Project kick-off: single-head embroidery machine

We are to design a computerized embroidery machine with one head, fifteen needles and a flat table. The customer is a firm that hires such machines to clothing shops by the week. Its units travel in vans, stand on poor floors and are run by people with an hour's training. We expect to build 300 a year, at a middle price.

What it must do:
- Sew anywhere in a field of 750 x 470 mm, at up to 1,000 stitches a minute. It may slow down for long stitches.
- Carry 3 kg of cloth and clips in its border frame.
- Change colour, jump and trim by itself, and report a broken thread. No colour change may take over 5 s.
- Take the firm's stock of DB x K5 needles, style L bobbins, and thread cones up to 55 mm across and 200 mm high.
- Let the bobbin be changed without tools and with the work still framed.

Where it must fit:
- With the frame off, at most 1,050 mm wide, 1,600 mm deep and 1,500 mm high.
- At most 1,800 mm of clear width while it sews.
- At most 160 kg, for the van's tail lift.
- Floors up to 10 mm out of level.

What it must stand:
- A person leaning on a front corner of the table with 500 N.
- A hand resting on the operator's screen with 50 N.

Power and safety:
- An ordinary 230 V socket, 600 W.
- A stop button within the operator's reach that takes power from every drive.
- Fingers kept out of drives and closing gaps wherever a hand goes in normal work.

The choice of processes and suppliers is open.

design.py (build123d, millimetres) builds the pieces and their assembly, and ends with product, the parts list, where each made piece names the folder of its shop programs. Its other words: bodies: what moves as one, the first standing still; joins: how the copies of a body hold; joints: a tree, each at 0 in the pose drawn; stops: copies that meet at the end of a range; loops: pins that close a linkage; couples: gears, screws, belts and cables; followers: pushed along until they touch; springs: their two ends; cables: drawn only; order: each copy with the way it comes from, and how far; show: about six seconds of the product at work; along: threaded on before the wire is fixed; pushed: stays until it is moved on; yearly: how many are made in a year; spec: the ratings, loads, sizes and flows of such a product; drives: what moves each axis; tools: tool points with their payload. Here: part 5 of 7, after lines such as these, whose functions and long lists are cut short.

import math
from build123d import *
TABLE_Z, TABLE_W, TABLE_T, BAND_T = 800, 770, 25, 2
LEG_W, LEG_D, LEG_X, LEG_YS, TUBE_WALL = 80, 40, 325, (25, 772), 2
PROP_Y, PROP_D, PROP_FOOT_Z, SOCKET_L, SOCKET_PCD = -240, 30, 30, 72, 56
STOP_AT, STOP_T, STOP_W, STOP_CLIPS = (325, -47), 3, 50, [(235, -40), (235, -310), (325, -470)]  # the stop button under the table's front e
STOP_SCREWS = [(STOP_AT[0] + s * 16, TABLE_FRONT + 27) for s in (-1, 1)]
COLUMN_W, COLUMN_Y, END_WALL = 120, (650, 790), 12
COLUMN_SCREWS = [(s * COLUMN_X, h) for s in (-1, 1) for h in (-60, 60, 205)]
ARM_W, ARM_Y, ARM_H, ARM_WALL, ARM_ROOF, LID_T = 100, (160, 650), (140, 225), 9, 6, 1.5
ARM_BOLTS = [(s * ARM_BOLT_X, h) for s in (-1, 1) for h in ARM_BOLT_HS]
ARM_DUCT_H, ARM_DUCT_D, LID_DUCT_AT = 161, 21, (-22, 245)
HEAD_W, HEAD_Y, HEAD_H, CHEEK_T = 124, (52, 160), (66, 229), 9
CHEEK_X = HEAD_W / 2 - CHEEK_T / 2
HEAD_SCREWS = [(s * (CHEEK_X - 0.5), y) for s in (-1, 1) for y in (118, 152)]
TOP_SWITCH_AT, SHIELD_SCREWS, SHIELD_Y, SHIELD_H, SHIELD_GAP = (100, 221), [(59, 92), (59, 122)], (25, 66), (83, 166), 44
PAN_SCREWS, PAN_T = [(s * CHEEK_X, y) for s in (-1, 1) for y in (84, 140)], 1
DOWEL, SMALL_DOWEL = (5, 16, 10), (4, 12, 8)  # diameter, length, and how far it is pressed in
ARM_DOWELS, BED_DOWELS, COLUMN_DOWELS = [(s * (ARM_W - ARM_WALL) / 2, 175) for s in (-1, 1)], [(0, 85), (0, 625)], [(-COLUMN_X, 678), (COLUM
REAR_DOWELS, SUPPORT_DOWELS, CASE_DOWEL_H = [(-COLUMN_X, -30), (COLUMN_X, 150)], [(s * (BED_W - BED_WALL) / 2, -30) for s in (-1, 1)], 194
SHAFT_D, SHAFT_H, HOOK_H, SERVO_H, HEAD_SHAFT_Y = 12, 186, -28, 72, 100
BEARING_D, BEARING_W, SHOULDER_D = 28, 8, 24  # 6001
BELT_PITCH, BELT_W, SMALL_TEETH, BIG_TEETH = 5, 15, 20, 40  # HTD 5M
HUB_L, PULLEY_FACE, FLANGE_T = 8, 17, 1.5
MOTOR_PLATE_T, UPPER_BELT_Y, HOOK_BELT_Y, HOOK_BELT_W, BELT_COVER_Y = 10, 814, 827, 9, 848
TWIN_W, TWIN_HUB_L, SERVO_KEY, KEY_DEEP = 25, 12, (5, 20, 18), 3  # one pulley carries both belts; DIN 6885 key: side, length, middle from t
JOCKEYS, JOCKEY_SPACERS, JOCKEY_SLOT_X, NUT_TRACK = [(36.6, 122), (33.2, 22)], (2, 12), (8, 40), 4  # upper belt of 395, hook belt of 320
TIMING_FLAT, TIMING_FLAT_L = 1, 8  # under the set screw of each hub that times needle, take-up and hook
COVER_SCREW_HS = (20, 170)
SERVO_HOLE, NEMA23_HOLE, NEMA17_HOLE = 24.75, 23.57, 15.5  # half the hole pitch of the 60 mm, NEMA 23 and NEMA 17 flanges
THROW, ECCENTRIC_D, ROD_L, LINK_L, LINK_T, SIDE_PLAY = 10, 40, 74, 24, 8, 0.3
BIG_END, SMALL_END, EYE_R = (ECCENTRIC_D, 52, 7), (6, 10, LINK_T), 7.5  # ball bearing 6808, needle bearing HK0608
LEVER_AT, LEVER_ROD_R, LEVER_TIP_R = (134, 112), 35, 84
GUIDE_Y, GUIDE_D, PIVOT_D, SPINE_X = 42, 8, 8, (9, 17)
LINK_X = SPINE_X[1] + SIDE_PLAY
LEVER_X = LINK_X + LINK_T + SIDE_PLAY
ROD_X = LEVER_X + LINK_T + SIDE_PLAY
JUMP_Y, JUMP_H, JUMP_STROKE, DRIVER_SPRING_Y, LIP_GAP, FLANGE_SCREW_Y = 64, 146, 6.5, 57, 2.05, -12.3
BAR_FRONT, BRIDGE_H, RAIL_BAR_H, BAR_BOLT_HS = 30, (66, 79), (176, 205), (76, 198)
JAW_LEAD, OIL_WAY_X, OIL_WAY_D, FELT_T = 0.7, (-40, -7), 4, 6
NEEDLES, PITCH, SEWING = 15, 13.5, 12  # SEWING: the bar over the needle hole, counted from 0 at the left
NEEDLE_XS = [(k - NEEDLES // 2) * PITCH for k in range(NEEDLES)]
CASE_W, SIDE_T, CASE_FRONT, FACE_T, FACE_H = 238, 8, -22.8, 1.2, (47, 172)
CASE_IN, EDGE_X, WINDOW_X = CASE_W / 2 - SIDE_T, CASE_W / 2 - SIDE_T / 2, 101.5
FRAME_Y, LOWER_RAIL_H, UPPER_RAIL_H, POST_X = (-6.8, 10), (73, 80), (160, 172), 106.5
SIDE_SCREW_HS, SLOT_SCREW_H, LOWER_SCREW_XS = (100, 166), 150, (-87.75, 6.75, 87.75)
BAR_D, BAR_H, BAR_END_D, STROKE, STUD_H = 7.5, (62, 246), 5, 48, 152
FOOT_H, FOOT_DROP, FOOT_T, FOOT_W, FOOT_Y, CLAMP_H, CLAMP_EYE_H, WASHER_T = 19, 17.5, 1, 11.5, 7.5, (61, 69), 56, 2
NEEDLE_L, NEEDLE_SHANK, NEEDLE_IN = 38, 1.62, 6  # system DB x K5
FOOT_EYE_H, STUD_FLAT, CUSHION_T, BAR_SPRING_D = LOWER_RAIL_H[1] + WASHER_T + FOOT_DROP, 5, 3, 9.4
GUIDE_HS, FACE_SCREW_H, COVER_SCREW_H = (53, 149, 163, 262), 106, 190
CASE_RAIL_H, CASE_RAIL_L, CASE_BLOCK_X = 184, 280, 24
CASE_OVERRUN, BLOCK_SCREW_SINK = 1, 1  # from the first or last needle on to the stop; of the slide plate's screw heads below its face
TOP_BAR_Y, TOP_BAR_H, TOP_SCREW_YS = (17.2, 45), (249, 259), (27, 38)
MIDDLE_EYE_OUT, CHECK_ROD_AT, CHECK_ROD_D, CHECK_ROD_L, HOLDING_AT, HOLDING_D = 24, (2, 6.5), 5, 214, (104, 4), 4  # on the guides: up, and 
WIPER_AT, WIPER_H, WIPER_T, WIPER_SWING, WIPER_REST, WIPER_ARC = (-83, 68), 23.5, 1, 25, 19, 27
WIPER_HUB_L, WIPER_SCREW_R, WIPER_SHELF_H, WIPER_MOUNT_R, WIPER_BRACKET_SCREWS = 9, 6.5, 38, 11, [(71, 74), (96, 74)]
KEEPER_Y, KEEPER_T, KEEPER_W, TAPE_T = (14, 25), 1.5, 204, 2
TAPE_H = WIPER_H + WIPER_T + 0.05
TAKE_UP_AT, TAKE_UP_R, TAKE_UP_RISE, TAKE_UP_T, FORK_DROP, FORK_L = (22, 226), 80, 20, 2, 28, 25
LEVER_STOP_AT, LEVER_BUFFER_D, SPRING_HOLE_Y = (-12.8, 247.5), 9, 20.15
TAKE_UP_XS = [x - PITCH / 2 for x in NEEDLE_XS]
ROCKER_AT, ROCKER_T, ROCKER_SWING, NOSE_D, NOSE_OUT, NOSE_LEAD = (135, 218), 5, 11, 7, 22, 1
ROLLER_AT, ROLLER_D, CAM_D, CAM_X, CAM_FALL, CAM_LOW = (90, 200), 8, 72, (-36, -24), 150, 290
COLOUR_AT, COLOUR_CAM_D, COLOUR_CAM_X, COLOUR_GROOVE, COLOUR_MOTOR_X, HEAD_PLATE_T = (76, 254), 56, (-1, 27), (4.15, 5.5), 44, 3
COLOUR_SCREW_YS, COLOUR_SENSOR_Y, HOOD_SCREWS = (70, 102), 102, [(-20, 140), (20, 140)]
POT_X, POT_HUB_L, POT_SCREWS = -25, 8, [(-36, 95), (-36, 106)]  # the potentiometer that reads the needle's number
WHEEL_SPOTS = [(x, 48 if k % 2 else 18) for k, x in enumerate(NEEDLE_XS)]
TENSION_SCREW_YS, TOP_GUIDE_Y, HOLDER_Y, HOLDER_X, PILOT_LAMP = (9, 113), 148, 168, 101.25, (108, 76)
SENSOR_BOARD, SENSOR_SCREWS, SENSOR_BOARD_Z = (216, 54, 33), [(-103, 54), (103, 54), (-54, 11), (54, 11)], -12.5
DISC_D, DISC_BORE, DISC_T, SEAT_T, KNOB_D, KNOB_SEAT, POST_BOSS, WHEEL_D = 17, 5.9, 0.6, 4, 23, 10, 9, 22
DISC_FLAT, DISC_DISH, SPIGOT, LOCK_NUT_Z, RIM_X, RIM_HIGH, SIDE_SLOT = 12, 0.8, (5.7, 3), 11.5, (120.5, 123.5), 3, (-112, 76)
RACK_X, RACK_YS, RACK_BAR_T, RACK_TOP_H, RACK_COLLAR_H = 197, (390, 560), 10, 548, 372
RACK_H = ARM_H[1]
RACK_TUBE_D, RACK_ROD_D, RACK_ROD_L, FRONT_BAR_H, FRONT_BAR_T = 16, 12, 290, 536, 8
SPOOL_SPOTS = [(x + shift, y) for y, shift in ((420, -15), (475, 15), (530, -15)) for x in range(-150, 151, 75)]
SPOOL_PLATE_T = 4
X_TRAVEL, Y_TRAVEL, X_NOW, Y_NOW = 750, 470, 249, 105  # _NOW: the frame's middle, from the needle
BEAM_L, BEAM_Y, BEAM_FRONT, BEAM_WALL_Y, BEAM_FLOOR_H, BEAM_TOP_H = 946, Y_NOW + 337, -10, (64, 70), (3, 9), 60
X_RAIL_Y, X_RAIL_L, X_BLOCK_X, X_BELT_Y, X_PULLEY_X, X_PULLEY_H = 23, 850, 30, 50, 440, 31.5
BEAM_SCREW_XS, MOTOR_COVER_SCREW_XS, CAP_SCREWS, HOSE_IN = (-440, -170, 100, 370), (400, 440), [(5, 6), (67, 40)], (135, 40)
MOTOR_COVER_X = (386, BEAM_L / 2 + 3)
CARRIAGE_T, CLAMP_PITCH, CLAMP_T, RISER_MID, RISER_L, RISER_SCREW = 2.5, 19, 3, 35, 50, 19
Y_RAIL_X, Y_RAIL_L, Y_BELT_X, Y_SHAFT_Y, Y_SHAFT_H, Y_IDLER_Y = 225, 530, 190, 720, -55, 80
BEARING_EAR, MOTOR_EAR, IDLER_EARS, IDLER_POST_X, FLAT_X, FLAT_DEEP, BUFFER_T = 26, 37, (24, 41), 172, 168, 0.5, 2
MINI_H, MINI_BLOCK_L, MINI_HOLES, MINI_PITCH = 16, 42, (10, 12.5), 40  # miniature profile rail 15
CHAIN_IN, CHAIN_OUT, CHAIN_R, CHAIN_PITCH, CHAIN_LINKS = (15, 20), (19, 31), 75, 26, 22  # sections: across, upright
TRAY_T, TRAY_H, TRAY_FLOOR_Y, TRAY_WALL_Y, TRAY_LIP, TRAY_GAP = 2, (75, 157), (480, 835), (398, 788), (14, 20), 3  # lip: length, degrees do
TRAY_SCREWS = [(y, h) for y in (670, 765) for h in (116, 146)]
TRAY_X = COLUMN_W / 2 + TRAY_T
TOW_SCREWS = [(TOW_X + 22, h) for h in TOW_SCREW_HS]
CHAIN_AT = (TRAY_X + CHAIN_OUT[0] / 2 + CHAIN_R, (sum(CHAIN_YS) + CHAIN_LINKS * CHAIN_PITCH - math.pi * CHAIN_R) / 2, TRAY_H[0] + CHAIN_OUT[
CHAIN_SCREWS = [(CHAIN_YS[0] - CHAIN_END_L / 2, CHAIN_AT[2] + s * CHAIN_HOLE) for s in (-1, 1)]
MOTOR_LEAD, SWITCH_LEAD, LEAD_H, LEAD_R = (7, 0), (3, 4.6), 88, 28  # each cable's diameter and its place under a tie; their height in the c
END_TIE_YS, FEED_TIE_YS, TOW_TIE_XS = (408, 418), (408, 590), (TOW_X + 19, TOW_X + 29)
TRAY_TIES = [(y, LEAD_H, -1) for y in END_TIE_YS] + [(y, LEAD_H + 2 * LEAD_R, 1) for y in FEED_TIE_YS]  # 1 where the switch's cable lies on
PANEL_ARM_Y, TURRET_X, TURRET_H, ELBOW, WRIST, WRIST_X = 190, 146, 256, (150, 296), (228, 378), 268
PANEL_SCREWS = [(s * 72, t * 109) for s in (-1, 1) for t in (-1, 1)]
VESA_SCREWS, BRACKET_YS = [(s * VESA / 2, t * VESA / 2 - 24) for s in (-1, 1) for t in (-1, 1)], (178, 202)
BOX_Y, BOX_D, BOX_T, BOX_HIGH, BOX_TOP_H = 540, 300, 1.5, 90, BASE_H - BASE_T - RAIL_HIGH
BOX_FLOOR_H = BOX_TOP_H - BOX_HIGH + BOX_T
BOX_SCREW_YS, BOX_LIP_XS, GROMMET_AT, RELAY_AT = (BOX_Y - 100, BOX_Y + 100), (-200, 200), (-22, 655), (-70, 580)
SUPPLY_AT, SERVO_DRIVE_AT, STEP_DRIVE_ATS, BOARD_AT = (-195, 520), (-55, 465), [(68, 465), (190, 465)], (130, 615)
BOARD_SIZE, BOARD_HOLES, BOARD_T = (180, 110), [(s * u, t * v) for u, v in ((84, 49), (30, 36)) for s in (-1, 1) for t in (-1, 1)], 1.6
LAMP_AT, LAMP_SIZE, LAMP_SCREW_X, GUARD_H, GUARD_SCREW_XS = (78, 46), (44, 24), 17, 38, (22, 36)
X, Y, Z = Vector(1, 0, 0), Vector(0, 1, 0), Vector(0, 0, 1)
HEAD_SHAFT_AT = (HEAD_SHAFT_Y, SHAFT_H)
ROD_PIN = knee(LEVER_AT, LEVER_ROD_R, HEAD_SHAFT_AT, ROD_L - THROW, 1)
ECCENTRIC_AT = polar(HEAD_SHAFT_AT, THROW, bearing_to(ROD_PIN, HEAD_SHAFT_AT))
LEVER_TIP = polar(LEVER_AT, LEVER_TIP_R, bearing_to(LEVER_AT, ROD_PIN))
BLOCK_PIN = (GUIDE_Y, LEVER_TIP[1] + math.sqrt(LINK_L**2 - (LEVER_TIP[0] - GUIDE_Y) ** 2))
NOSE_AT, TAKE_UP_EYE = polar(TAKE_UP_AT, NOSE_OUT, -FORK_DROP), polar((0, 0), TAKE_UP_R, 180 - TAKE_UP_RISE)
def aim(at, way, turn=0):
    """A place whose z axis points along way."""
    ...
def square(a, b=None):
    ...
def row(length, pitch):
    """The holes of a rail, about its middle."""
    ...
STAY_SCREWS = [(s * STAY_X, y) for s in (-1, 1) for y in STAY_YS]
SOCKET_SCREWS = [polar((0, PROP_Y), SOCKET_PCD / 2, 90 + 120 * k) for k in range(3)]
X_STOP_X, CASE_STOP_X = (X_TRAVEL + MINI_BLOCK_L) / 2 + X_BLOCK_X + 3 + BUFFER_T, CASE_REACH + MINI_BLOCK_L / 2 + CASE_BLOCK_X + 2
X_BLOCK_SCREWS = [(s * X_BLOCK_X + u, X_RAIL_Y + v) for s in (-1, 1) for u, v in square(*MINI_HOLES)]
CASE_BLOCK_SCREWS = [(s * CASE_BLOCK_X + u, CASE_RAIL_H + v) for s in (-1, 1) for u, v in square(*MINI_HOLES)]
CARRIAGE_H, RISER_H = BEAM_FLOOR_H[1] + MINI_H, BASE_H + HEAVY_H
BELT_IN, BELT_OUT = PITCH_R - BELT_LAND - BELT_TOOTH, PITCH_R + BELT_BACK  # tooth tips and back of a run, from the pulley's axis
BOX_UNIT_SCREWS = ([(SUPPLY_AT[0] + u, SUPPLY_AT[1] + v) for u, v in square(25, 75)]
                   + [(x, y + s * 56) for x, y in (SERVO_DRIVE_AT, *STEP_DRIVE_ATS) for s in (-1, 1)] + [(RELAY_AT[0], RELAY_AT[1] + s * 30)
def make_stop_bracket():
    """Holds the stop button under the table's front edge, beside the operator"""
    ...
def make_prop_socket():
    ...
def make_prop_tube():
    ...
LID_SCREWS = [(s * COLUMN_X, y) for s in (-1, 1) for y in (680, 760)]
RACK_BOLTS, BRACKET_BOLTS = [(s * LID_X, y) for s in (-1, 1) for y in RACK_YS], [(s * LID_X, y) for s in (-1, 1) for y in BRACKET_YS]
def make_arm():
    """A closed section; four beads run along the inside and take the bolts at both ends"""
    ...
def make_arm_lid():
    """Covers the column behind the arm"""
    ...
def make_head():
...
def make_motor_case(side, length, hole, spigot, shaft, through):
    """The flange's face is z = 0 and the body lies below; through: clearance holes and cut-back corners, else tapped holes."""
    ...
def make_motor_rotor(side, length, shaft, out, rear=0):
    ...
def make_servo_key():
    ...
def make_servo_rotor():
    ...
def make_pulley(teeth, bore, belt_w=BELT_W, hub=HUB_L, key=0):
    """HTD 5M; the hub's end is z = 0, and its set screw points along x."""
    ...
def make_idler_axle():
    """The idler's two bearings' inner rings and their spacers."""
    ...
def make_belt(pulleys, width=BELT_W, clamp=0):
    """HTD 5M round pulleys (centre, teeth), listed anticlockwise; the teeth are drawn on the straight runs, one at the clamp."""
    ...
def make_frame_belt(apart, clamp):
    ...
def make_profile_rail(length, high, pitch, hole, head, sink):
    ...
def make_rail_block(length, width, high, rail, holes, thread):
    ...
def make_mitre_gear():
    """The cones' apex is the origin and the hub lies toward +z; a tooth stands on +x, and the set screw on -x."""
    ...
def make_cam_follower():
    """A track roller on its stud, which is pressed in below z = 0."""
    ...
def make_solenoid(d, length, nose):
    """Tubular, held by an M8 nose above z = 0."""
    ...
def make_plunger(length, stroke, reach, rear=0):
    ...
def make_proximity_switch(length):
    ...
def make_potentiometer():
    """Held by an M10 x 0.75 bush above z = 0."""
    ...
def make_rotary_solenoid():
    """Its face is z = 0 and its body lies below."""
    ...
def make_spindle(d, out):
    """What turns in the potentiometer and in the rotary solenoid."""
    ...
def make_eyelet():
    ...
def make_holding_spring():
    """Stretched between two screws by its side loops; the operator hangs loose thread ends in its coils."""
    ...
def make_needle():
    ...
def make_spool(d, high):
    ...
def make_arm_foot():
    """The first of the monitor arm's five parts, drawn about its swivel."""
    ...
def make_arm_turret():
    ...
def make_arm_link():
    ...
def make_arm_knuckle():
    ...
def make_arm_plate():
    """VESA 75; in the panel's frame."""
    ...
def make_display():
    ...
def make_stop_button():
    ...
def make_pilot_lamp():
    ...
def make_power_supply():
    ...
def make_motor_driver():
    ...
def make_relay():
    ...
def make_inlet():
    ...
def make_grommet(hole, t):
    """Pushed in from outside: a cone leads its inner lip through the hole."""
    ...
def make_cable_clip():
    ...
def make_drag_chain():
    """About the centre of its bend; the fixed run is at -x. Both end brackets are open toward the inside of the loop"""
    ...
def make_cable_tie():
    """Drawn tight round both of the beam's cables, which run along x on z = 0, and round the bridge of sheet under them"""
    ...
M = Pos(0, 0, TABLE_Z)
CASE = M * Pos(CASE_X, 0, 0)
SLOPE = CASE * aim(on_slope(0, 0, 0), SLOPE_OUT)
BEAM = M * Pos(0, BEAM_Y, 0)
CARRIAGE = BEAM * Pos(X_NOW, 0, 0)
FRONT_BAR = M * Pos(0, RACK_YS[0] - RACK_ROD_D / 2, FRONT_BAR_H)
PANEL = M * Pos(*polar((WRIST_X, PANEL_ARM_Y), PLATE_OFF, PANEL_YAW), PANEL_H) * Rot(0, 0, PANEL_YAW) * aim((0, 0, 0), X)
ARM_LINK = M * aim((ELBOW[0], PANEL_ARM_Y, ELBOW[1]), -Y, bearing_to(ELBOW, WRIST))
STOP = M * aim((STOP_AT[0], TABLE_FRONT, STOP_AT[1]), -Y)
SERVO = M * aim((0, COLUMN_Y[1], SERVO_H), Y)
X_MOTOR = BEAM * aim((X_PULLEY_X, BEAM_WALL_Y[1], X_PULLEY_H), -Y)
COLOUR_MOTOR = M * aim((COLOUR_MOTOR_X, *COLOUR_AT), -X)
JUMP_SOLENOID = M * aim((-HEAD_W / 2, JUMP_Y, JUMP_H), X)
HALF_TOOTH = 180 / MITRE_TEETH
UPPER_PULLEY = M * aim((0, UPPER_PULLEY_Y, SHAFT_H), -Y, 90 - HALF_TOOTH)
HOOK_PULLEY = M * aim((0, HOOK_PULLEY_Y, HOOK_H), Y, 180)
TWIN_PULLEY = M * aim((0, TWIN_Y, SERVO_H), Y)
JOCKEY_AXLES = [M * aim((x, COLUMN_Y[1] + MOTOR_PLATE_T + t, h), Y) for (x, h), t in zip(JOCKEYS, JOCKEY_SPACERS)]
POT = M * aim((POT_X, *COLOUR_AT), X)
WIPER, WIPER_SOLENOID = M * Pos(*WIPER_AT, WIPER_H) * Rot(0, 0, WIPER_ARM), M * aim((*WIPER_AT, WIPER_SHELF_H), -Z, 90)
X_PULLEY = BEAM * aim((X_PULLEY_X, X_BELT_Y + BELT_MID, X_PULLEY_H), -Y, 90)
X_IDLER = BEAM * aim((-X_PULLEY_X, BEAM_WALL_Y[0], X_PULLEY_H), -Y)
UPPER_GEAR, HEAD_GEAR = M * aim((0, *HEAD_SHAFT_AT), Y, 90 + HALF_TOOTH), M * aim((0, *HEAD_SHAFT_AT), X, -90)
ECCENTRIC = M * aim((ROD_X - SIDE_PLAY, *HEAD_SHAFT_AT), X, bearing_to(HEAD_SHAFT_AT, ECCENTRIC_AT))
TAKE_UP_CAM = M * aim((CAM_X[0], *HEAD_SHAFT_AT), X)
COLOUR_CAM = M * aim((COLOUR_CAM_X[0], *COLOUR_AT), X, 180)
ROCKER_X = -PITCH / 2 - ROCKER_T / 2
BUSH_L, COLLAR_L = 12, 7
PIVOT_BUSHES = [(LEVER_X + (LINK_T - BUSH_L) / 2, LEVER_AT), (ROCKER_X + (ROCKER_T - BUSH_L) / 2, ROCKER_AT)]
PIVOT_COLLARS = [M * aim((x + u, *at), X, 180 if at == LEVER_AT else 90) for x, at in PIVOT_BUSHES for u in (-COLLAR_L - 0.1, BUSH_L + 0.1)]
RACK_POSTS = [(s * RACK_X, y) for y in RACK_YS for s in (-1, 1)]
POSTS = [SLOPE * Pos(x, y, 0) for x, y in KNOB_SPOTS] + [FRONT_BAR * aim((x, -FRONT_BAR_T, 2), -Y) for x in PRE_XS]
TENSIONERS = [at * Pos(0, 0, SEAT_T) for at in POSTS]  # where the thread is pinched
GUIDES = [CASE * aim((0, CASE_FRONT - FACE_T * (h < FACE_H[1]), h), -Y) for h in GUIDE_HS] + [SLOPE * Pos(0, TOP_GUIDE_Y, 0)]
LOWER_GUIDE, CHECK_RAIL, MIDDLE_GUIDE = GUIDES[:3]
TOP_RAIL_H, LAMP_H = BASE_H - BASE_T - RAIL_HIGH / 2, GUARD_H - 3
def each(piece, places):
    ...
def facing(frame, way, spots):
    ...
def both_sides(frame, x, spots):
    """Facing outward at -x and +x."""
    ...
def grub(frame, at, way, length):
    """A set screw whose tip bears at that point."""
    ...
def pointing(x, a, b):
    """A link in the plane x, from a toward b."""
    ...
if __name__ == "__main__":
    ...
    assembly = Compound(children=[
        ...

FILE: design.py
        *each(make_screw("TAPPING", 4.8, 19), facing(M, -Z, [(x, y, -TABLE_T - TUBE_WALL) for x, y in STAY_SCREWS])),  # Stay screw
        *each(make_prop_socket(), [M * Pos(0, PROP_Y, -TABLE_T)]),  # Prop socket
        *each(make_screw("TAPPING", 4.8, 19), facing(M, -Z, [(x, y, -TABLE_T - 5) for x, y in SOCKET_SCREWS])),  # Socket screw
        *each(make_prop_tube(), [Pos(0, PROP_Y, PROP_FOOT_Z)]),  # Prop tube
        *each(make_tube_insert(), [Pos(0, PROP_Y, PROP_FOOT_Z)]),  # Tube insert
        *each(make_levelling_foot(90, 10, 64), [Pos(0, PROP_Y, 0)]),  # Prop foot
        *each(make_screw("ISO4026", 4, 5), [grub(M, (0, PROP_Y + PROP_D / 2, -TABLE_T - 55), Y, 5)]),  # Prop screw
        BEAM * make_beam(),  # Beam-1
        *each(make_profile_rail(X_RAIL_L, 10, MINI_PITCH, 3.5, 6, 4.5), [BEAM * Pos(0, X_RAIL_Y, BEAM_FLOOR_H[1])]),  # X rail
        *each(make_rail_block(MINI_BLOCK_L, 32, MINI_H, 10, MINI_HOLES, 3), [CARRIAGE * Pos(s * X_BLOCK_X, X_RAIL_Y, BEAM_FLOOR_H[1]) for s in (-1, 1)]),  # X block
        *each(make_screw("ISO10642", 5, 16), facing(BEAM, Z, [(u, RISER_MID + v, BEAM_FLOOR_H[1]) for u, v in square(Y_RAIL_X, RISER_SCREW)])),  # Beam screw
        *each(make_screw("ISO4762", 3, 10), facing(BEAM, Z, [(x, X_RAIL_Y, BEAM_FLOOR_H[1] + 5.5) for x in row(X_RAIL_L, MINI_PITCH)])),  # X rail screw
        *each(make_dowel(6, 20), [BEAM * Pos(s * X_STOP_X, X_RAIL_Y, BEAM_FLOOR_H[0]) for s in (-1, 1)]),  # X stop
        *each(make_ring(5.9, 6 + 2 * BUFFER_T, 14), [BEAM * Pos(s * X_STOP_X, X_RAIL_Y, BEAM_FLOOR_H[1]) for s in (-1, 1)]),  # X buffer
        *each(make_proximity_switch(30), facing(BEAM, -Y, [(-X_TRAVEL / 2, BEAM_WALL_Y[0] + 0.5, CARRIAGE_H)])),  # X switch
        X_MOTOR * make_motor_case(56.4, 76, NEMA23_HOLE, 38.05, 8, 5.1),  # X motor-1
        X_MOTOR * make_motor_rotor(56.4, 76, 8, 21),  # X motor rotor-1
        X_PULLEY * make_pulley(SMALL_TEETH, 8),  # X pulley-1
        *each(make_screw("ISO4026", 4, 6), [grub(at, (8 / 2, 0, HUB_L / 2), X, 6) for at in [X_PULLEY]]),  # X pulley screw
        *each(make_screw("ISO4762", 4, 10), facing(X_MOTOR, -Z, [(*at, -5) for at in square(NEMA23_HOLE)])),  # X motor screw
        *each(make_pulley(SMALL_TEETH, 11.1, hub=0), [X_IDLER * Pos(0, 0, 4)]),  # X idler
        *each(make_idler_axle(), [X_IDLER * Pos(0, 0, 2)]),  # X idler axle
        *each(make_ring(8.4, 24, 2), [X_IDLER, X_IDLER * Pos(0, 0, -8)]),  # X idler washer
        *each(make_screw("ISO4762", 8, 45), [X_IDLER * Pos(0, 0, 25.5)]),  # X idler screw
        *each(make_nut(8, 13, 6.8), [X_IDLER * Pos(0, 0, -14.8)]),  # X idler nut
        *each(make_belt_nut_plate(), [CARRIAGE * Pos(0, X_BELT_Y, X_PULLEY_H - BELT_OUT)]),  # Belt nut plate
        *each(make_frame_belt(2 * X_PULLEY_X, X_PULLEY_X + X_NOW), facing(BEAM, -Y, [(-X_PULLEY_X, X_BELT_Y, X_PULLEY_H)])),  # X belt
        CARRIAGE * make_carriage(),  # Carriage-1
        *each(make_screw("ISO7380", 3, 6), facing(CARRIAGE, Z, [(x, y, CARRIAGE_H + CARRIAGE_T) for x, y in X_BLOCK_SCREWS])),  # Carriage screw
        *each(make_screw("ISO7380", 3, 16), facing(CARRIAGE, Z, [(0, X_BELT_Y + s * CLAMP_PITCH / 2, CARRIAGE_H + CARRIAGE_T) for s in (-1, 1)])),  # Belt block screw
        *each(make_cable_clip(), facing(BEAM, Y, [(x, BEAM_WALL_Y[1], 45) for x in (-300, -90, 150)]) + [M * aim((x, y, -TABLE_T), -Z, 90) for x, y in STOP_CLIPS]),  # Cable clip
        BEAM * make_beam_cover(),  # Beam cover-1
        BEAM * make_motor_cover(),  # Motor cover-1
        *each(make_grommet(15, 1), facing(BEAM, -X, [(MOTOR_COVER_X[0] - 0.5, *HOSE_IN)])),  # Hose grommet
        *each(make_screw("ISO7380", 3, 6), facing(BEAM, Z, [(x, sum(BEAM_WALL_Y) / 2, BEAM_TOP_H + COVER_T + (x in MOTOR_COVER_SCREW_XS)) for x in BEAM_SCREW_XS + MOTOR_COVER_SCREW_XS])),  # Beam cover screw
        *each(make_beam_cap(), [BEAM * Pos(s * (BEAM_L / 2 + 1), 0, 0) for s in (-1, 1)]),  # Beam cap
        *each(make_screw("ISO7380", 3, 6), both_sides(BEAM, BEAM_L / 2 + 2, CAP_SCREWS)),  # Beam cap screw
        M * make_chain_tray(),  # Chain tray-1
        *each(make_screw("ISO7380", 5, 12), facing(M, X, [(TRAY_X, *at) for at in TRAY_SCREWS])),  # Chain tray screw
        *each(make_drag_chain(), [M * Pos(*CHAIN_AT)]),  # Drag chain
        *each(make_screw("ISO7380", 4, 12), facing(M, X, [(TRAY_X + (CHAIN_OUT[0] - CHAIN_IN[0]) / 2, *at) for at in CHAIN_SCREWS])),  # Chain screw
        *each(make_lock_nut(), facing(M, -X, [(TRAY_X - TRAY_T, *at) for at in CHAIN_SCREWS])),  # Chain nut
        BEAM * make_tow_bracket(),  # Tow bracket-1
        *each(make_ring(4.3, 9, 0.8), facing(BEAM, Y, [(x, BEAM_WALL_Y[1] + TRAY_T, h) for x, h in TOW_SCREWS])),  # Tow washer
        *each(make_screw("ISO7380", 4, 10), facing(BEAM, Y, [(x, BEAM_WALL_Y[1] + TRAY_T + 0.8, h) for x, h in TOW_SCREWS])),  # Tow screw
        *each(make_cable_tie(), [M * aim((TRAY_X, y, h), X, 90 - side * 90) for y, h, side in TRAY_TIES] + facing(BEAM, Y, [(x, BEAM_WALL_Y[1] + TRAY_T, LEAD_H) for x in TOW_TIE_XS])),  # Cable tie
        M * make_arm(),  # Arm-1
        *each(make_dowel(*DOWEL[:2]), [M * aim((x, y - s * DOWEL[2], h), Y * s) for y, s in zip(ARM_Y, (-1, 1)) for x, h in ARM_DOWELS]),  # Arm dowel
        *each(make_screw("ISO4762", 8, 25), facing(M, Y, [(x, COLUMN_Y[0] + END_WALL, h) for x, h in ARM_BOLTS])),  # Arm bolt
        M * make_head(),  # Head-1
        *each(make_ring(17.7, BEARING_D, BEARING_W), facing(M, Y, [(0, HEAD_Y[1] - BEARING_W, SHAFT_H)])),  # Upper bearing outer
        *each(make_ring(SHAFT_D, 17.1, BEARING_W), facing(M, Y, [(0, HEAD_Y[1] - BEARING_W, SHAFT_H)])),  # Upper bearing inner
        *each(make_ring(17.7, BEARING_D, BEARING_W), both_sides(M, HEAD_W / 2 - BEARING_W, [HEAD_SHAFT_AT])),  # Head bearing outer
        *each(make_ring(SHAFT_D, 17.1, BEARING_W), both_sides(M, HEAD_W / 2 - BEARING_W, [HEAD_SHAFT_AT])),  # Head bearing inner
        *each(make_screw("ISO4762", 8, 25), facing(M, -Y, [(x, HEAD_Y[1] - END_WALL, h) for x, h in ARM_BOLTS])),  # Head bolt
        *each(make_upper_shaft(), [M * aim((0, UPPER_SHAFT_Y[0], SHAFT_H), Y, 180 + HALF_TOOTH)]),  # Upper shaft
        M * make_motor_plate(),  # Motor plate-1
        *each(make_ring(17.7, BEARING_D, BEARING_W), facing(M, Y, [(0, COLUMN_Y[1], h) for h in (SHAFT_H, HOOK_H)])),  # Rear bearing outer
        *each(make_ring(SHAFT_D, 17.1, BEARING_W), facing(M, Y, [(0, COLUMN_Y[1], h) for h in (SHAFT_H, HOOK_H)])),  # Rear bearing inner
        SERVO * make_motor_case(60, 120, SERVO_HOLE, 49.95, 14, 5.5),  # Servo-1
        SERVO * make_servo_rotor(),  # Servo rotor-1
        SERVO * make_servo_key(),  # Servo key-1
        TWIN_PULLEY * make_pulley(SMALL_TEETH, 14, TWIN_W, TWIN_HUB_L, SERVO_KEY[0]),  # Twin pulley-1
        *each(make_screw("ISO4026", 4, 5), [grub(at, (14 / 2, 0, HUB_L / 2), X, 5) for at in [TWIN_PULLEY]]),  # Twin pulley screw
        *each(make_screw("ISO4762", 5, 14), facing(SERVO, -Z, [(*at, -5) for at in square(SERVO_HOLE)])),  # Servo screw
        *each(make_screw("ISO4762", 5, 20), facing(M, Y, [(x, COLUMN_Y[1] + MOTOR_PLATE_T, h) for x, h in COLUMN_SCREWS])),  # Motor plate screw
        HOOK_PULLEY * make_pulley(SMALL_TEETH, SHAFT_D, HOOK_BELT_W),  # Hook pulley-1
        *each(make_screw("ISO4026", 4, 6), [grub(at, (SHAFT_D / 2 - TIMING_FLAT, 0, HUB_L / 2), X, 6) for at in [HOOK_PULLEY]]),  # Hook pulley screw
        UPPER_PULLEY * make_pulley(BIG_TEETH, SHAFT_D),  # Upper pulley-1
        *each(make_screw("ISO4026", 4, 6), [grub(at, (SHAFT_D / 2 - TIMING_FLAT, 0, HUB_L / 2), X, 6) for at in [UPPER_PULLEY]]),  # Upper pulley screw
        *each(make_belt([((0, HOOK_H), SMALL_TEETH), (JOCKEYS[1], SMALL_TEETH), ((0, SERVO_H), SMALL_TEETH)], HOOK_BELT_W), facing(M, -Y, [(0, HOOK_BELT_Y, 0)])),  # Hook belt
        *each(make_belt([((0, SERVO_H), SMALL_TEETH), (JOCKEYS[0], SMALL_TEETH), ((0, SHAFT_H), BIG_TEETH)]), facing(M, -Y, [(0, UPPER_BELT_Y, 0)])),  # Upper belt
        *each(make_pulley(SMALL_TEETH, 11.1, hub=0), [at * Pos(0, 0, 2) for at in JOCKEY_AXLES]),  # Jockey
        *each(make_idler_axle(), JOCKEY_AXLES),  # Jockey axle
        *each(make_ring(8.4, 24, JOCKEY_SPACERS[0]), [JOCKEY_AXLES[0] * Pos(0, 0, -JOCKEY_SPACERS[0])]),  # Jockey washer
        *each(make_ring(8.4, 20, JOCKEY_SPACERS[1]), [JOCKEY_AXLES[1] * Pos(0, 0, -JOCKEY_SPACERS[1])]),  # Jockey spacer
        *each(make_screw("ISO4762", 8, 40), [JOCKEY_AXLES[0] * Pos(0, 0, 23.5)]),  # Upper jockey screw
        *each(make_screw("ISO4762", 8, 50), [JOCKEY_AXLES[1] * Pos(0, 0, 23.5)]),  # Hook jockey screw
        *each(make_nut(8, 13, 6.8), facing(M, -Y, [(x, COLUMN_Y[1] + NUT_TRACK, h) for x, h in JOCKEYS])),  # Jockey nut
        M * make_belt_cover(),  # Belt cover-1
        *each(make_screw("ISO7380", 4, 8), both_sides(M, PLATE_X + 1, [(COLUMN_Y[1] + MOTOR_PLATE_T / 2, h) for h in COVER_SCREW_HS])),  # Belt cover screw
        *each(make_mitre_gear(), [UPPER_GEAR, HEAD_GEAR]),  # Mitre gear
        *each(make_screw("ISO4026", 4, 6), [grub(at, (TIMING_FLAT - SHAFT_D / 2, 0, GEAR_SCREW), -X, 6) for at in (UPPER_GEAR, HEAD_GEAR)]),  # Gear screw
        *each(make_drive_lever(), [pointing(LEVER_X, LEVER_AT, LEVER_TIP)]),  # Drive lever
        *each(make_ring(PIVOT_D + 0.05, 12, BUSH_L), facing(M, X, [(x, *at) for x, at in PIVOT_BUSHES])),  # Pivot bush
        *each(make_drive_rod(), [pointing(ROD_X, ECCENTRIC_AT, ROD_PIN)]),  # Drive rod
        *each(make_drive_link(), [pointing(LINK_X, LEVER_TIP, BLOCK_PIN)]),  # Drive link
        *each(make_driver_block(), [M * Pos(0, GUIDE_Y, STUD_H)]),  # Driver block
        *each(make_link_pin(), facing(M, X, [(LEVER_X + LINK_T, *ROD_PIN), (LINK_X + LINK_T, *LEVER_TIP), (SPINE_X[1], *BLOCK_PIN)])),  # Link pin
        ECCENTRIC * make_eccentric(),  # Eccentric-1
        *each(make_ring(45, *BIG_END[1:]), facing(M, -X, [(ROD_X + LINK_T, *ECCENTRIC_AT)])),  # Rod bearing outer
        *each(make_ring(BIG_END[0], 44.4, BIG_END[2]), facing(M, -X, [(ROD_X + LINK_T, *ECCENTRIC_AT)])),  # Rod bearing inner
        *each(make_ring(SMALL_END[0] + 0.02, *SMALL_END[1:]), facing(M, X, [(ROD_X, *ROD_PIN), (LEVER_X, *LEVER_TIP), (LINK_X, *BLOCK_PIN)])),  # Link bearing
        *each(make_driver_spring(), facing(M, X, [(2, DRIVER_SPRING_Y, JUMP_H)])),  # Driver spring
        *each(make_driver(), [M * Pos(0, GUIDE_Y, STUD_H)]),  # Driver
        *each(make_driver_flange(), [M * Pos(0, GUIDE_Y, STUD_H)]),  # Driver flange
        *each(make_screw("ISO7380", 3, 12), facing(M, -Z, [(0, GUIDE_Y + FLANGE_SCREW_Y, STUD_H - LIP_GAP - 4)])),  # Flange screw
        *each(make_rocker(), facing(M, X, [(ROCKER_X, *ROCKER_AT)])),  # Rocker
        *each(make_cam_follower(), facing(M, -X, [(ROCKER_X, *ROLLER_AT)])),  # Cam follower
        TAKE_UP_CAM * make_take_up_cam(),  # Take-up cam-1
        *each(make_head_shaft(), facing(M, X, [(HEAD_SHAFT_X[0], *HEAD_SHAFT_AT)])),  # Head shaft
        *each(make_pivot_collar(), PIVOT_COLLARS),  # Pivot collar
        *each(make_pivot_shaft(), facing(M, X, [(-HEAD_W / 2, *at) for at in (LEVER_AT, ROCKER_AT)])),  # Pivot shaft
        *each(make_screw("ISO4026", 4, 4), [grub(at, (PIVOT_D / 2, 0, COLLAR_L / 2), X, 4) for at in PIVOT_COLLARS]),  # Pivot collar screw
        *each(make_screw("ISO4026", 4, 6), [grub(TAKE_UP_CAM, (0, SHAFT_D / 2 - TIMING_FLAT, CAM_SCREW), Y, 6), grub(ECCENTRIC, (SHAFT_D / 2 - TIMING_FLAT, 0, ECCENTRIC_SCREW), X, 6)]),  # Cam screw
        *each(make_proximity_switch(30), facing(M, -X, [(ROD_X + LINK_T + SIDE_PLAY + 1, *TOP_SWITCH_AT)])),  # Needle-up switch
        *each(make_handwheel(), [M * aim((HEAD_W / 2, *HEAD_SHAFT_AT), X, 90)]),  # Handwheel
        *each(make_screw("ISO4026", 4, 5), [grub(M, (HEAD_W / 2 + HANDWHEEL_SCREW, HEAD_SHAFT_Y, SHAFT_H + SHAFT_D / 2 - TIMING_FLAT), Z, 5)]),  # Handwheel screw
        JUMP_SOLENOID * make_solenoid(22, 34, 12),  # Jump solenoid-1
        JUMP_SOLENOID * make_plunger(34, JUMP_STROKE, HEAD_W / 2 - 2.2),  # Jump plunger-1
        M * make_bridge(),  # Bridge-1
        M * make_rail_bar(),  # Rail bar-1
        *each(make_ring(GUIDE_D - 0.2, 20, FELT_T), [M * Pos(0, GUIDE_Y, RAIL_BAR_H[0] - FELT_T)]),  # Oil felt
        *each(make_screw("ISO4762", 5, 30), facing(M, -Y, [(s * CHEEK_X, BAR_FRONT, BAR_BOLT_HS[0]) for s in (-1, 1)])),  # Bridge bolt
        *each(make_screw("ISO4762", 5, 25), facing(M, -Y, [(s * CHEEK_X, BAR_FRONT + 6, BAR_BOLT_HS[1]) for s in (-1, 1)])),  # Rail bar bolt
        M * make_left_shield(),  # Left shield-1
        M * make_right_shield(),  # Right shield-1
        *each(make_screw("ISO7380", 3, 6), both_sides(M, HEAD_W / 2 + PAN_T, SHIELD_SCREWS)),  # Shield screw
        *each(make_guide_shaft(), [M * Pos(0, GUIDE_Y, GUIDE_SHAFT_H[0])]),  # Guide shaft
        *each(make_screw("ISO4026", 4, 6), [grub(M, (0, GUIDE_Y - GUIDE_D / 2, 75.5), -Y, 6)]),  # Guide shaft screw
        *each(make_profile_rail(CASE_RAIL_L, 10, MINI_PITCH, 3.5, 6, 4.5), facing(M, -Y, [(0, BAR_FRONT, CASE_RAIL_H)])),  # Case rail
        *each(make_rail_block(MINI_BLOCK_L, 32, MINI_H, 10, MINI_HOLES, 3), facing(CASE, -Y, [(s * CASE_BLOCK_X, BAR_FRONT, CASE_RAIL_H) for s in (-1, 1)])),  # Case block
        *each(make_screw("ISO4762", 3, 12), facing(M, -Y, [(x, BAR_FRONT - 5.5, CASE_RAIL_H) for x in row(CASE_RAIL_L, MINI_PITCH)])),  # Case rail screw
        *each(make_dowel(4, 20), facing(M, -Y, [(s * CASE_STOP_X, BAR_FRONT + 8, CASE_RAIL_H) for s in (-1, 1)])),  # Case stop
        CASE * make_slide_plate(),  # Slide plate-1
        *each(make_screw("ISO10642", 3, 6), facing(CASE, -Y, [(x, FRAME_Y[1] + BLOCK_SCREW_SINK, h) for x, h in CASE_BLOCK_SCREWS])),  # Slide plate screw
        M * make_colour_block(),  # Colour block-1
        COLOUR_MOTOR * make_motor_case(42.3, 48, NEMA17_HOLE, 21.9, 5, 0),  # Colour motor-1
        COLOUR_MOTOR * make_motor_rotor(42.3, 48, 5, 24, 14),  # Colour motor rotor-1
        *each(make_screw("ISO4762", 3, 12), facing(COLOUR_MOTOR, Z, [(*at, 8) for at in square(NEMA17_HOLE)])),  # Colour motor screw
        *each(make_proximity_switch(40), facing(M, -X, [(COLOUR_CAM_X[1] + 1.5, COLOUR_SENSOR_Y, COLOUR_AT[1])])),  # Colour switch
        COLOUR_CAM * make_colour_cam(),  # Colour cam-1
        *each(make_colour_knob(), [M * aim((COLOUR_MOTOR_X + 49, *COLOUR_AT), X, 90)]),  # Colour knob
        *each(make_screw("ISO4026", 4, 6), [grub(COLOUR_CAM, (0, 2.5, COLOUR_CAM_X[1] - COLOUR_CAM_X[0] + 4), Y, 6), grub(M, (COLOUR_MOTOR_X + 52.5, COLOUR_AT[0], COLOUR_AT[1] + 2.5), Z, 6), grub(COLOUR_CAM, (0, -3, -POT_HUB_L / 2), -Y, 6)]),  # Colour screw
        *each(make_head_plate(), [M * Pos(0, 0, HEAD_H[1])]),  # Head plate
        M * make_potentiometer_bracket(),  # Potentiometer bracket-1
        POT * make_potentiometer(),  # Potentiometer-1
        POT * make_spindle(6, COLOUR_CAM_X[0] - POT_X),  # Potentiometer shaft-1
        *each(make_nut(10, 13, 2.5), [POT * Pos(0, 0, 1)]),  # Potentiometer nut
        *each(make_screw("ISO7380", 3, 4), facing(M, Z, [(x, y, PLATE_TOP_H + 1) for x, y in POT_SCREWS])),  # Potentiometer screw
        *each(make_screw("ISO10642", 4, 8), facing(M, -Z, [(COLOUR_MOTOR_X - 4, y, HEAD_H[1]) for y in COLOUR_SCREW_YS])),  # Colour block screw
        *each(make_screw("ISO7380", 4, 10), facing(M, Z, [(x, y, PLATE_TOP_H) for x, y in HEAD_SCREWS])),  # Head plate screw
        *each(make_head_pan(), [M * Pos(0, 0, HEAD_H[0] - PAN_T)]),  # Head pan
        *each(make_screw("ISO7380", 3, 6), facing(M, -Z, [(x, y, HEAD_H[0] - PAN_T) for x, y in PAN_SCREWS])),  # Head pan screw
        M * make_hood(),  # Hood-1
        *each(make_screw("ISO7380", 3, 4), facing(M, Z, [(x, y, PLATE_TOP_H + 1) for x, y in HOOD_SCREWS])),  # Hood screw
        CASE * make_needle_case(),  # Needle case-1
        *each(make_side_plate(), [CASE * Pos(s * EDGE_X, 0, 0) for s in (-1, 1)]),  # Side plate
        *each(make_take_up_shaft(), facing(CASE, X, [(-CASE_W / 2, *at) for at in (TAKE_UP_AT, LEVER_STOP_AT)])),  # Take-up shaft
        *each(make_ring(5.9, LEVER_BUFFER_D, 220), facing(CASE, X, [(-110, *LEVER_STOP_AT)])),  # Lever buffer
        *each(make_ring(6.2, 10, 8.6), facing(CASE, X, [(-CASE_IN, *TAKE_UP_AT)])),  # Left spacer
        *each(make_take_up_lever(), facing(CASE, X, [(x - TAKE_UP_T / 2, *TAKE_UP_AT) for x in TAKE_UP_XS])),  # Take-up lever
        *each(make_take_up_hub(), facing(CASE, X, [(x - TAKE_UP_T / 2, *TAKE_UP_AT) for x in TAKE_UP_XS])),  # Take-up hub
        *each(make_eyelet(), facing(CASE * Pos(0, *TAKE_UP_AT), X, [(x + TAKE_UP_T / 2, *TAKE_UP_EYE) for x in TAKE_UP_XS])),  # Eyelet
        *each(make_lever_spring(), facing(CASE, X, [(x + LEVER_SPRING_X, *TAKE_UP_AT) for x in TAKE_UP_XS])),  # Lever spring
        *each(make_ring(6.2, 10, 10.7), facing(CASE, X, [(CASE_IN - 10.7, *TAKE_UP_AT)])),  # Right spacer
        CASE * make_colour_rack(),  # Colour rack-1
        *each(make_dowel(*SMALL_DOWEL[:2]), facing(CASE, Y, [(s * POST_X, FRAME_Y[1] - SMALL_DOWEL[2], CASE_DOWEL_H) for s in (-1, 1)])),  # Case dowel
        *each(make_screw("ISO7380", 4, 14), both_sides(CASE, CASE_W / 2, [(sum(FRAME_Y) / 2, h) for h in SIDE_SCREW_HS] + [(y, sum(TOP_BAR_H) / 2) for y in TOP_SCREW_YS])),  # Side plate screw
        *each(make_presser_foot(), [CASE * Pos(x, 0, 0) for x in NEEDLE_XS]),  # Presser foot

        *each(make_foot_spring(), [CASE * Pos(x, 0, FOOT_EYE_H + FOOT_T) for x in NEEDLE_XS]),  # Foot spring
        *each(make_bar_stud(), facing(CASE, Y, [(x, 0, STUD_H) for x in NEEDLE_XS])),  # Bar stud
        *each(make_o_ring(BAR_D - 0.1, CUSHION_T), [CASE * Pos(x, 0, STUD_H + STUD_FLAT + CUSHION_T / 2) for x in NEEDLE_XS]),  # Cushion
        *each(make_ring(7.6, 11, WASHER_T), [CASE * Pos(x, 0, CLAMP_H[1]) for x in NEEDLE_XS]),  # Foot washer
        *each(make_ring(7.8, 11, WASHER_T), [CASE * Pos(x, 0, LOWER_RAIL_H[1]) for x in NEEDLE_XS]),  # Foot pad
        *each(make_needle_clamp(), [CASE * Pos(x, 0, CLAMP_H[0]) for x in NEEDLE_XS]),  # Needle clamp
        *each(make_needle_bar(), [CASE * Pos(x, 0, BAR_H[0]) for x in NEEDLE_XS]),  # Needle bar
        *each(make_screw("ISO4026", 4, 5), [grub(CASE, (x, 0.02 - BAR_D / 2, STUD_H), -Y, 5) for x in NEEDLE_XS]),  # Stud screw
        *each(make_return_spring(), [CASE * Pos(x, 0, UPPER_RAIL_H[1]) for x in NEEDLE_XS]),  # Return spring
        *each(make_screw("ISO7380", 5, 8), [CASE * Pos(x, 0, BAR_H[1]) for x in NEEDLE_XS]),  # Bar screw
        *each(make_needle(), [CASE * Pos(x, 0, BAR_H[0] + NEEDLE_IN) for x in NEEDLE_XS]),  # Needle
        *each(make_screw("ISO7045", 2.5, 5), [grub(CASE, (x, -NEEDLE_SHANK / 2, sum(CLAMP_H) / 2), -Y, 5) for x in NEEDLE_XS]),  # Needle screw
        CASE * make_slot_plate(),  # Slot plate-1
        CASE * make_lower_rail(),  # Lower rail-1
        *each(make_screw("ISO7380", 3, 8), facing(CASE, Y, [(s * POST_X, FRAME_Y[1] + 3, SLOT_SCREW_H) for s in (-1, 1)])),  # Slot plate screw
        *each(make_screw("ISO7380", 3, 12), facing(CASE, Y, [(x, FRAME_Y[1] + 6, sum(LOWER_RAIL_H) / 2) for x in LOWER_SCREW_XS])),  # Lower rail screw
        CASE * make_thread_keeper(),  # Thread keeper-1
        *each(make_strip(KEEPER_W, 8, TAPE_T), [CASE * Pos(0, KEEPER_Y[1] - 8, TAPE_H)]),  # Keeper tape
        *each(make_screw("ISO7380", 3, 8), facing(CASE, Y, [(s * EDGE_X, KEEPER_Y[0] + KEEPER_T, GUIDE_HS[0]) for s in (-1, 1)])),  # Keeper screw
        *each(make_screw("ISO4762", 4, 20), facing(CASE, -Y, [(s * POST_X, FRAME_Y[0], CASE_RAIL_H) for s in (-1, 1)])),  # Case screw
        M * make_case_guide(),  # Case guide-1
        *each(make_screw("ISO7380", 3, 12), facing(M, -Z, [(x, GUIDE_Y, 59) for x in (-8.5, 8.5)])),  # Case guide screw
        M * make_lamp_guard(),  # Lamp guard-1
        *each(make_ring(3.2, 6, 3), [M * Pos(LAMP_AT[0] + s * LAMP_SCREW_X, LAMP_AT[1], LAMP_H) for s in (-1, 1)]),  # Lamp spacer
        *each(make_lamp_board(), facing(M, -Z, [(*LAMP_AT, LAMP_H)])),  # Lamp board
        *each(make_screw("ISO7380", 3, 10), facing(M, -Z, [(LAMP_AT[0] + s * LAMP_SCREW_X, LAMP_AT[1], LAMP_H - BOARD_T) for s in (-1, 1)])),  # Lamp screw
        *each(make_nut(3, 5.5, 2.4), [M * Pos(LAMP_AT[0] + s * LAMP_SCREW_X, LAMP_AT[1], GUARD_H + 1.5) for s in (-1, 1)]),  # Lamp nut
        *each(make_screw("ISO7380", 3, 8), facing(M, -Z, [(x, GUIDE_Y, BRIDGE_H[0] - 1.5) for x in GUARD_SCREW_XS])),  # Guard screw
        M * make_wiper_bracket(),  # Wiper bracket-1
        WIPER_SOLENOID * make_rotary_solenoid(),  # Wiper solenoid-1
        WIPER_SOLENOID * make_spindle(5, 13),  # Wiper armature-1
        *each(make_wiper_hub(), [WIPER * Pos(0, 0, WIPER_T)]),  # Wiper hub
        WIPER * make_wiper(),  # Wiper-1
        *each(make_screw("ISO7380", 3, 6), facing(WIPER, -Z, [(s * WIPER_SCREW_R, 0, 0) for s in (-1, 1)]) + facing(WIPER_SOLENOID, Z, [(s * WIPER_MOUNT_R, 0, 2) for s in (-1, 1)])),  # Wiper screw
        *each(make_screw("ISO4026", 4, 6), [grub(WIPER, (0, 2.5, WIPER_T + WIPER_HUB_L / 2), Y, 6)]),  # Wiper hub screw
        *each(make_screw("ISO7380", 4, 10), facing(M, -X, [(-HEAD_W / 2 - 2, *at) for at in WIPER_BRACKET_SCREWS])),  # Wiper bracket screw
        CASE * make_face_plate(),  # Face plate-1
        CASE * make_take_up_cover(),  # Take-up cover-1
        *each(make_screw("ISO7380", 3, 25), facing(CASE, -Y, [(s * EDGE_X, COVER_FRONT, COVER_SCREW_H) for s in (-1, 1)])),  # Take-up cover screw
        *each(make_thread_guide(), GUIDES[3:]),  # Thread guide
        MIDDLE_GUIDE * make_middle_guide(),  # Middle guide-1
        CHECK_RAIL * make_check_rail(),  # Check rail-1
        *each(make_check_rod(), facing(CHECK_RAIL, X, [(0, *CHECK_ROD_AT)])),  # Check rod
        *each(make_check_spring(), [CHECK_RAIL * aim((x, *CHECK_ROD_AT), X, -90) for x in NEEDLE_XS]),  # Check spring
        *each(make_screw("ISO7380", 3, 6), both_sides(CHECK_RAIL, CHECK_ROD_L / 2 + 1, [CHECK_ROD_AT])),  # Check rod screw
        LOWER_GUIDE * make_lower_guide(),  # Lower guide-1
        *each(make_holding_spring(), [LOWER_GUIDE * Pos(0, HOLDING_AT[1], 1)]),  # Holding spring
        *each(make_screw("TAPPING", 2.9, 6.5), [LOWER_GUIDE * Pos(s * HOLDING_AT[0], HOLDING_AT[1], 1.4) for s in (-1, 1)]),  # Holding spring screw
        *each(make_screw("ISO7380", 3, 8), [at * Pos(s * EDGE_X, 0, 1) for at in GUIDES[:4] for s in (-1, 1)] + facing(CASE, -Y, [(s * EDGE_X, CASE_FRONT - FACE_T, FACE_SCREW_H) for s in (-1, 1)])),  # Face screw
        SLOPE * make_tension_base(),  # Tension base-1
        *each(make_screw("ISO7045", 4, 35), [at * aim((0, 0, -POST_BOSS if k < NEEDLES else -FRONT_BAR_T), -Z) for k, at in enumerate(POSTS)]),  # Tension post
        *each(make_tension_seat(), POSTS),  # Tension seat
        *each(make_tension_disc(), TENSIONERS),  # Tension disc
        *each(make_tension_spring(), [at * Pos(0, 0, DISC_T) for at in TENSIONERS[:NEEDLES]]),  # Tension spring
        *each(make_pre_tension_spring(), [at * Pos(0, 0, DISC_T) for at in TENSIONERS[NEEDLES:]]),  # Pre-tension spring
        *each(make_lock_nut(), [at * Pos(0, 0, LOCK_NUT_Z) for at in TENSIONERS]),  # Tension lock nut
        *each(make_tension_knob(), TENSIONERS[:NEEDLES]),  # Tension knob
        *each(make_thread_wheel(), [SLOPE * Pos(x, y, 0) for x, y in WHEEL_SPOTS]),  # Thread wheel
        *each(make_ring(4.1, 8, 3), [SLOPE * Pos(x, y, -9.3) for x, y in WHEEL_SPOTS]),  # Wheel magnet
        *each(make_pilot_lamp(), [SLOPE * Pos(*PILOT_LAMP, 0)]),  # Pilot lamp
        *each(make_sensor_board(), [SLOPE * Pos(0, SENSOR_BOARD[2], SENSOR_BOARD_Z - BOARD_T)]),  # Sensor board
        *each(make_screw("TAPPING", 2.9, 9.5), facing(SLOPE, -Z, [(x, y, SENSOR_BOARD_Z - BOARD_T) for x, y in SENSOR_SCREWS])),  # Sensor board screw
        *each(make_screw("TAPPING", 2.9, 9.5), facing(SLOPE, Z, [(s * EDGE_X, TOP_GUIDE_Y, 1) for s in (-1, 1)])),  # Top guide screw
        SLOPE * make_tube_holder(),  # Tube holder-1
        *each(make_screw("TAPPING", 2.9, 19), facing(SLOPE, Z, [(s * HOLDER_X, HOLDER_Y, 10) for s in (-1, 1)])),  # Holder screw
        *each(make_screw("ISO7380", 3, 20), facing(SLOPE, Z, [(s * EDGE_X, y, 0) for s in (-1, 1) for y in TENSION_SCREW_YS])),  # Tension base screw
        *each(make_arm_lid(), [M * Pos(0, 0, ARM_H[1])]),  # Arm lid
        *each(make_grommet(26, ARM_ROOF), [M * Pos(*LID_DUCT_AT, RACK_H)]),  # Lid grommet
        *each(make_screw("ISO7380", 5, 10), facing(M, Z, [(x, y, ARM_H[1] + LID_T) for x, y in LID_SCREWS])),  # Lid screw
        *each(make_rack_bar(), [M * Pos(0, y, RACK_H) for y in RACK_YS]),  # Rack bar
        *each(make_spool_plate(), [M * Pos(0, 0, RACK_H + RACK_BAR_T)]),  # Spool plate
        *each(make_screw("ISO7380", 5, 25), facing(M, Z, [(x, y, RACK_H + RACK_BAR_T + SPOOL_PLATE_T) for x, y in RACK_BOLTS])),  # Rack bolt
        *each(make_dowel(6, 60), [M * Pos(x, y, RACK_H + RACK_BAR_T) for x, y in SPOOL_SPOTS]),  # Spool pin
        *each(make_spool(26, 105), [M * Pos(*SPOOL_SPOTS[0], RACK_H + RACK_BAR_T + SPOOL_PLATE_T)]),  # White spool
        *each(make_spool(26, 105), [M * Pos(*SPOOL_SPOTS[5], RACK_H + RACK_BAR_T + SPOOL_PLATE_T)]),  # Orange spool
        *each(make_rack_tube(), [M * Pos(x, y, RACK_H) for x, y in RACK_POSTS]),  # Rack tube
        *each(make_screw("ISO4026", 4, 6), [grub(M, (x + math.copysign(RACK_TUBE_D / 2, x), y, RACK_H + RACK_BAR_T / 2), X * math.copysign(1, x), 6) for x, y in sorted(RACK_POSTS)]),  # Rack tube screw
        *each(make_rack_collar(), [M * Pos(x, y, RACK_COLLAR_H) for x, y in RACK_POSTS]),  # Rack collar
        *each(make_rack_rod(), [M * Pos(x, y, RACK_TOP_H) for x, y in RACK_POSTS]),  # Rack rod
        *each(make_screw("ISO4026", 4, 6), [grub(M, (x, y + RACK_ROD_D / 2, RACK_COLLAR_H + 3.5), Y, 6) for x, y in RACK_POSTS]),  # Rack collar screw
        FRONT_BAR * make_front_bar(),  # Front bar-1
        *each(make_pre_tension_nut(), [at * Pos(0, 0, KNOB_SEAT) for at in TENSIONERS[NEEDLES:]]),  # Pre-tension nut
        *each(make_screw("ISO7380", 4, 16), facing(FRONT_BAR, -Y, [(s * RACK_X, -FRONT_BAR_T, 0) for s in (-1, 1)])),  # Front bar screw
        *each(make_rack_top(), [M * Pos(0, 0, RACK_TOP_H)]),  # Rack top
        *each(make_screw("ISO7380", 4, 6), facing(M, Z, [(x, y, RACK_TOP_H + 2) for x, y in RACK_POSTS])),  # Rack top screw
        M * make_panel_bracket(),  # Panel bracket-1
        *each(make_arm_foot(), [M * Pos(TURRET_X, PANEL_ARM_Y, TURRET_H)]),  # Arm foot
        *each(make_arm_turret(), [M * Pos(TURRET_X, PANEL_ARM_Y, TURRET_H)]),  # Arm turret
        ARM_LINK * make_arm_link(),  # Arm link-1
        *each(make_arm_knuckle(), [M * Pos(WRIST[0], PANEL_ARM_Y, WRIST[1])]),  # Arm knuckle
        PANEL * make_arm_plate(),  # Arm plate-1
        *each(make_screw("ISO4762", 8, 16), facing(M, -Z, [(TURRET_X, PANEL_ARM_Y, TURRET_H - 5)])),  # Arm foot bolt
        *each(make_screw("ISO4762", 5, 16), facing(M, Z, [(x, y, RACK_H + 5) for x, y in BRACKET_BOLTS])),  # Bracket bolt
        PANEL * make_panel_shell(),  # Panel shell-1
        M * make_stop_bracket(),  # Stop bracket-1
        *each(make_screw("TAPPING", 4.8, 19), facing(M, -Z, [(x, y, -TABLE_T - STOP_T) for x, y in STOP_SCREWS])),  # Stop bracket screw
        *each(make_stop_button(), [STOP]),  # Stop button
        *each(make_ring(16, 20, 4), [STOP * Pos(0, 0, -STOP_T - 4)]),  # Stop button nut
        PANEL * make_panel_bezel(),  # Panel bezel-1
        PANEL * make_display(),  # Display-1
        *each(make_screw("TAPPING", 2.9, 19), facing(PANEL, -Z, [(x, y, 0) for x, y in PANEL_SCREWS])),  # Panel screw
        *each(make_screw("TAPPING", 4.2, 13), facing(PANEL, -Z, [(x, y, -3) for x, y in VESA_SCREWS])),  # Vesa screw
        M * make_box_tray(),  # Box tray-1
        *each(make_ring(3, 4.2, 8), [M * Pos(BOARD_AT[0] + u, BOARD_AT[1] + v, BOX_FLOOR_H - BOX_T) for u, v in BOARD_HOLES]),  # Board standoff
        *each(make_main_board(), [M * Pos(*BOARD_AT, BOX_FLOOR_H - BOX_T + 8)]),  # Main board
        *each(make_screw("ISO7045", 3, 6), [M * Pos(BOARD_AT[0] + u, BOARD_AT[1] + v, BOX_FLOOR_H - BOX_T + 8 + BOARD_T) for u, v in BOARD_HOLES]),  # Board screw
        *each(make_power_supply(), [M * Pos(*SUPPLY_AT, BOX_FLOOR_H)]),  # Power supply
        *each(make_screw("ISO7380", 4, 6), facing(M, -Z, [(x, y, BOX_FLOOR_H - BOX_T) for x, y in BOX_UNIT_SCREWS[:4]])),  # Supply screw
        *each(make_motor_driver(), [M * Pos(*SERVO_DRIVE_AT, BOX_FLOOR_H)]),  # Servo drive
        *each(make_motor_driver(), [M * Pos(x, y, BOX_FLOOR_H) for x, y in STEP_DRIVE_ATS]),  # Stepper drive
        *each(make_relay(), [M * Pos(*RELAY_AT, BOX_FLOOR_H)]),  # Stop relay
        *each(make_screw("ISO7045", 3, 8), facing(M, -Z, [(x, y, BOX_FLOOR_H - BOX_T) for x, y in BOX_UNIT_SCREWS[4:]])),  # Drive screw
        *each(make_nut(3, 5.5, 2.4), [M * Pos(x, y, BOX_FLOOR_H + 3) for x, y in BOX_UNIT_SCREWS[4:]]),  # Drive nut
        *each(make_inlet(), facing(M, -X, [(-BOX_X - BOX_T / 2, *INLET_AT)])),  # Mains inlet
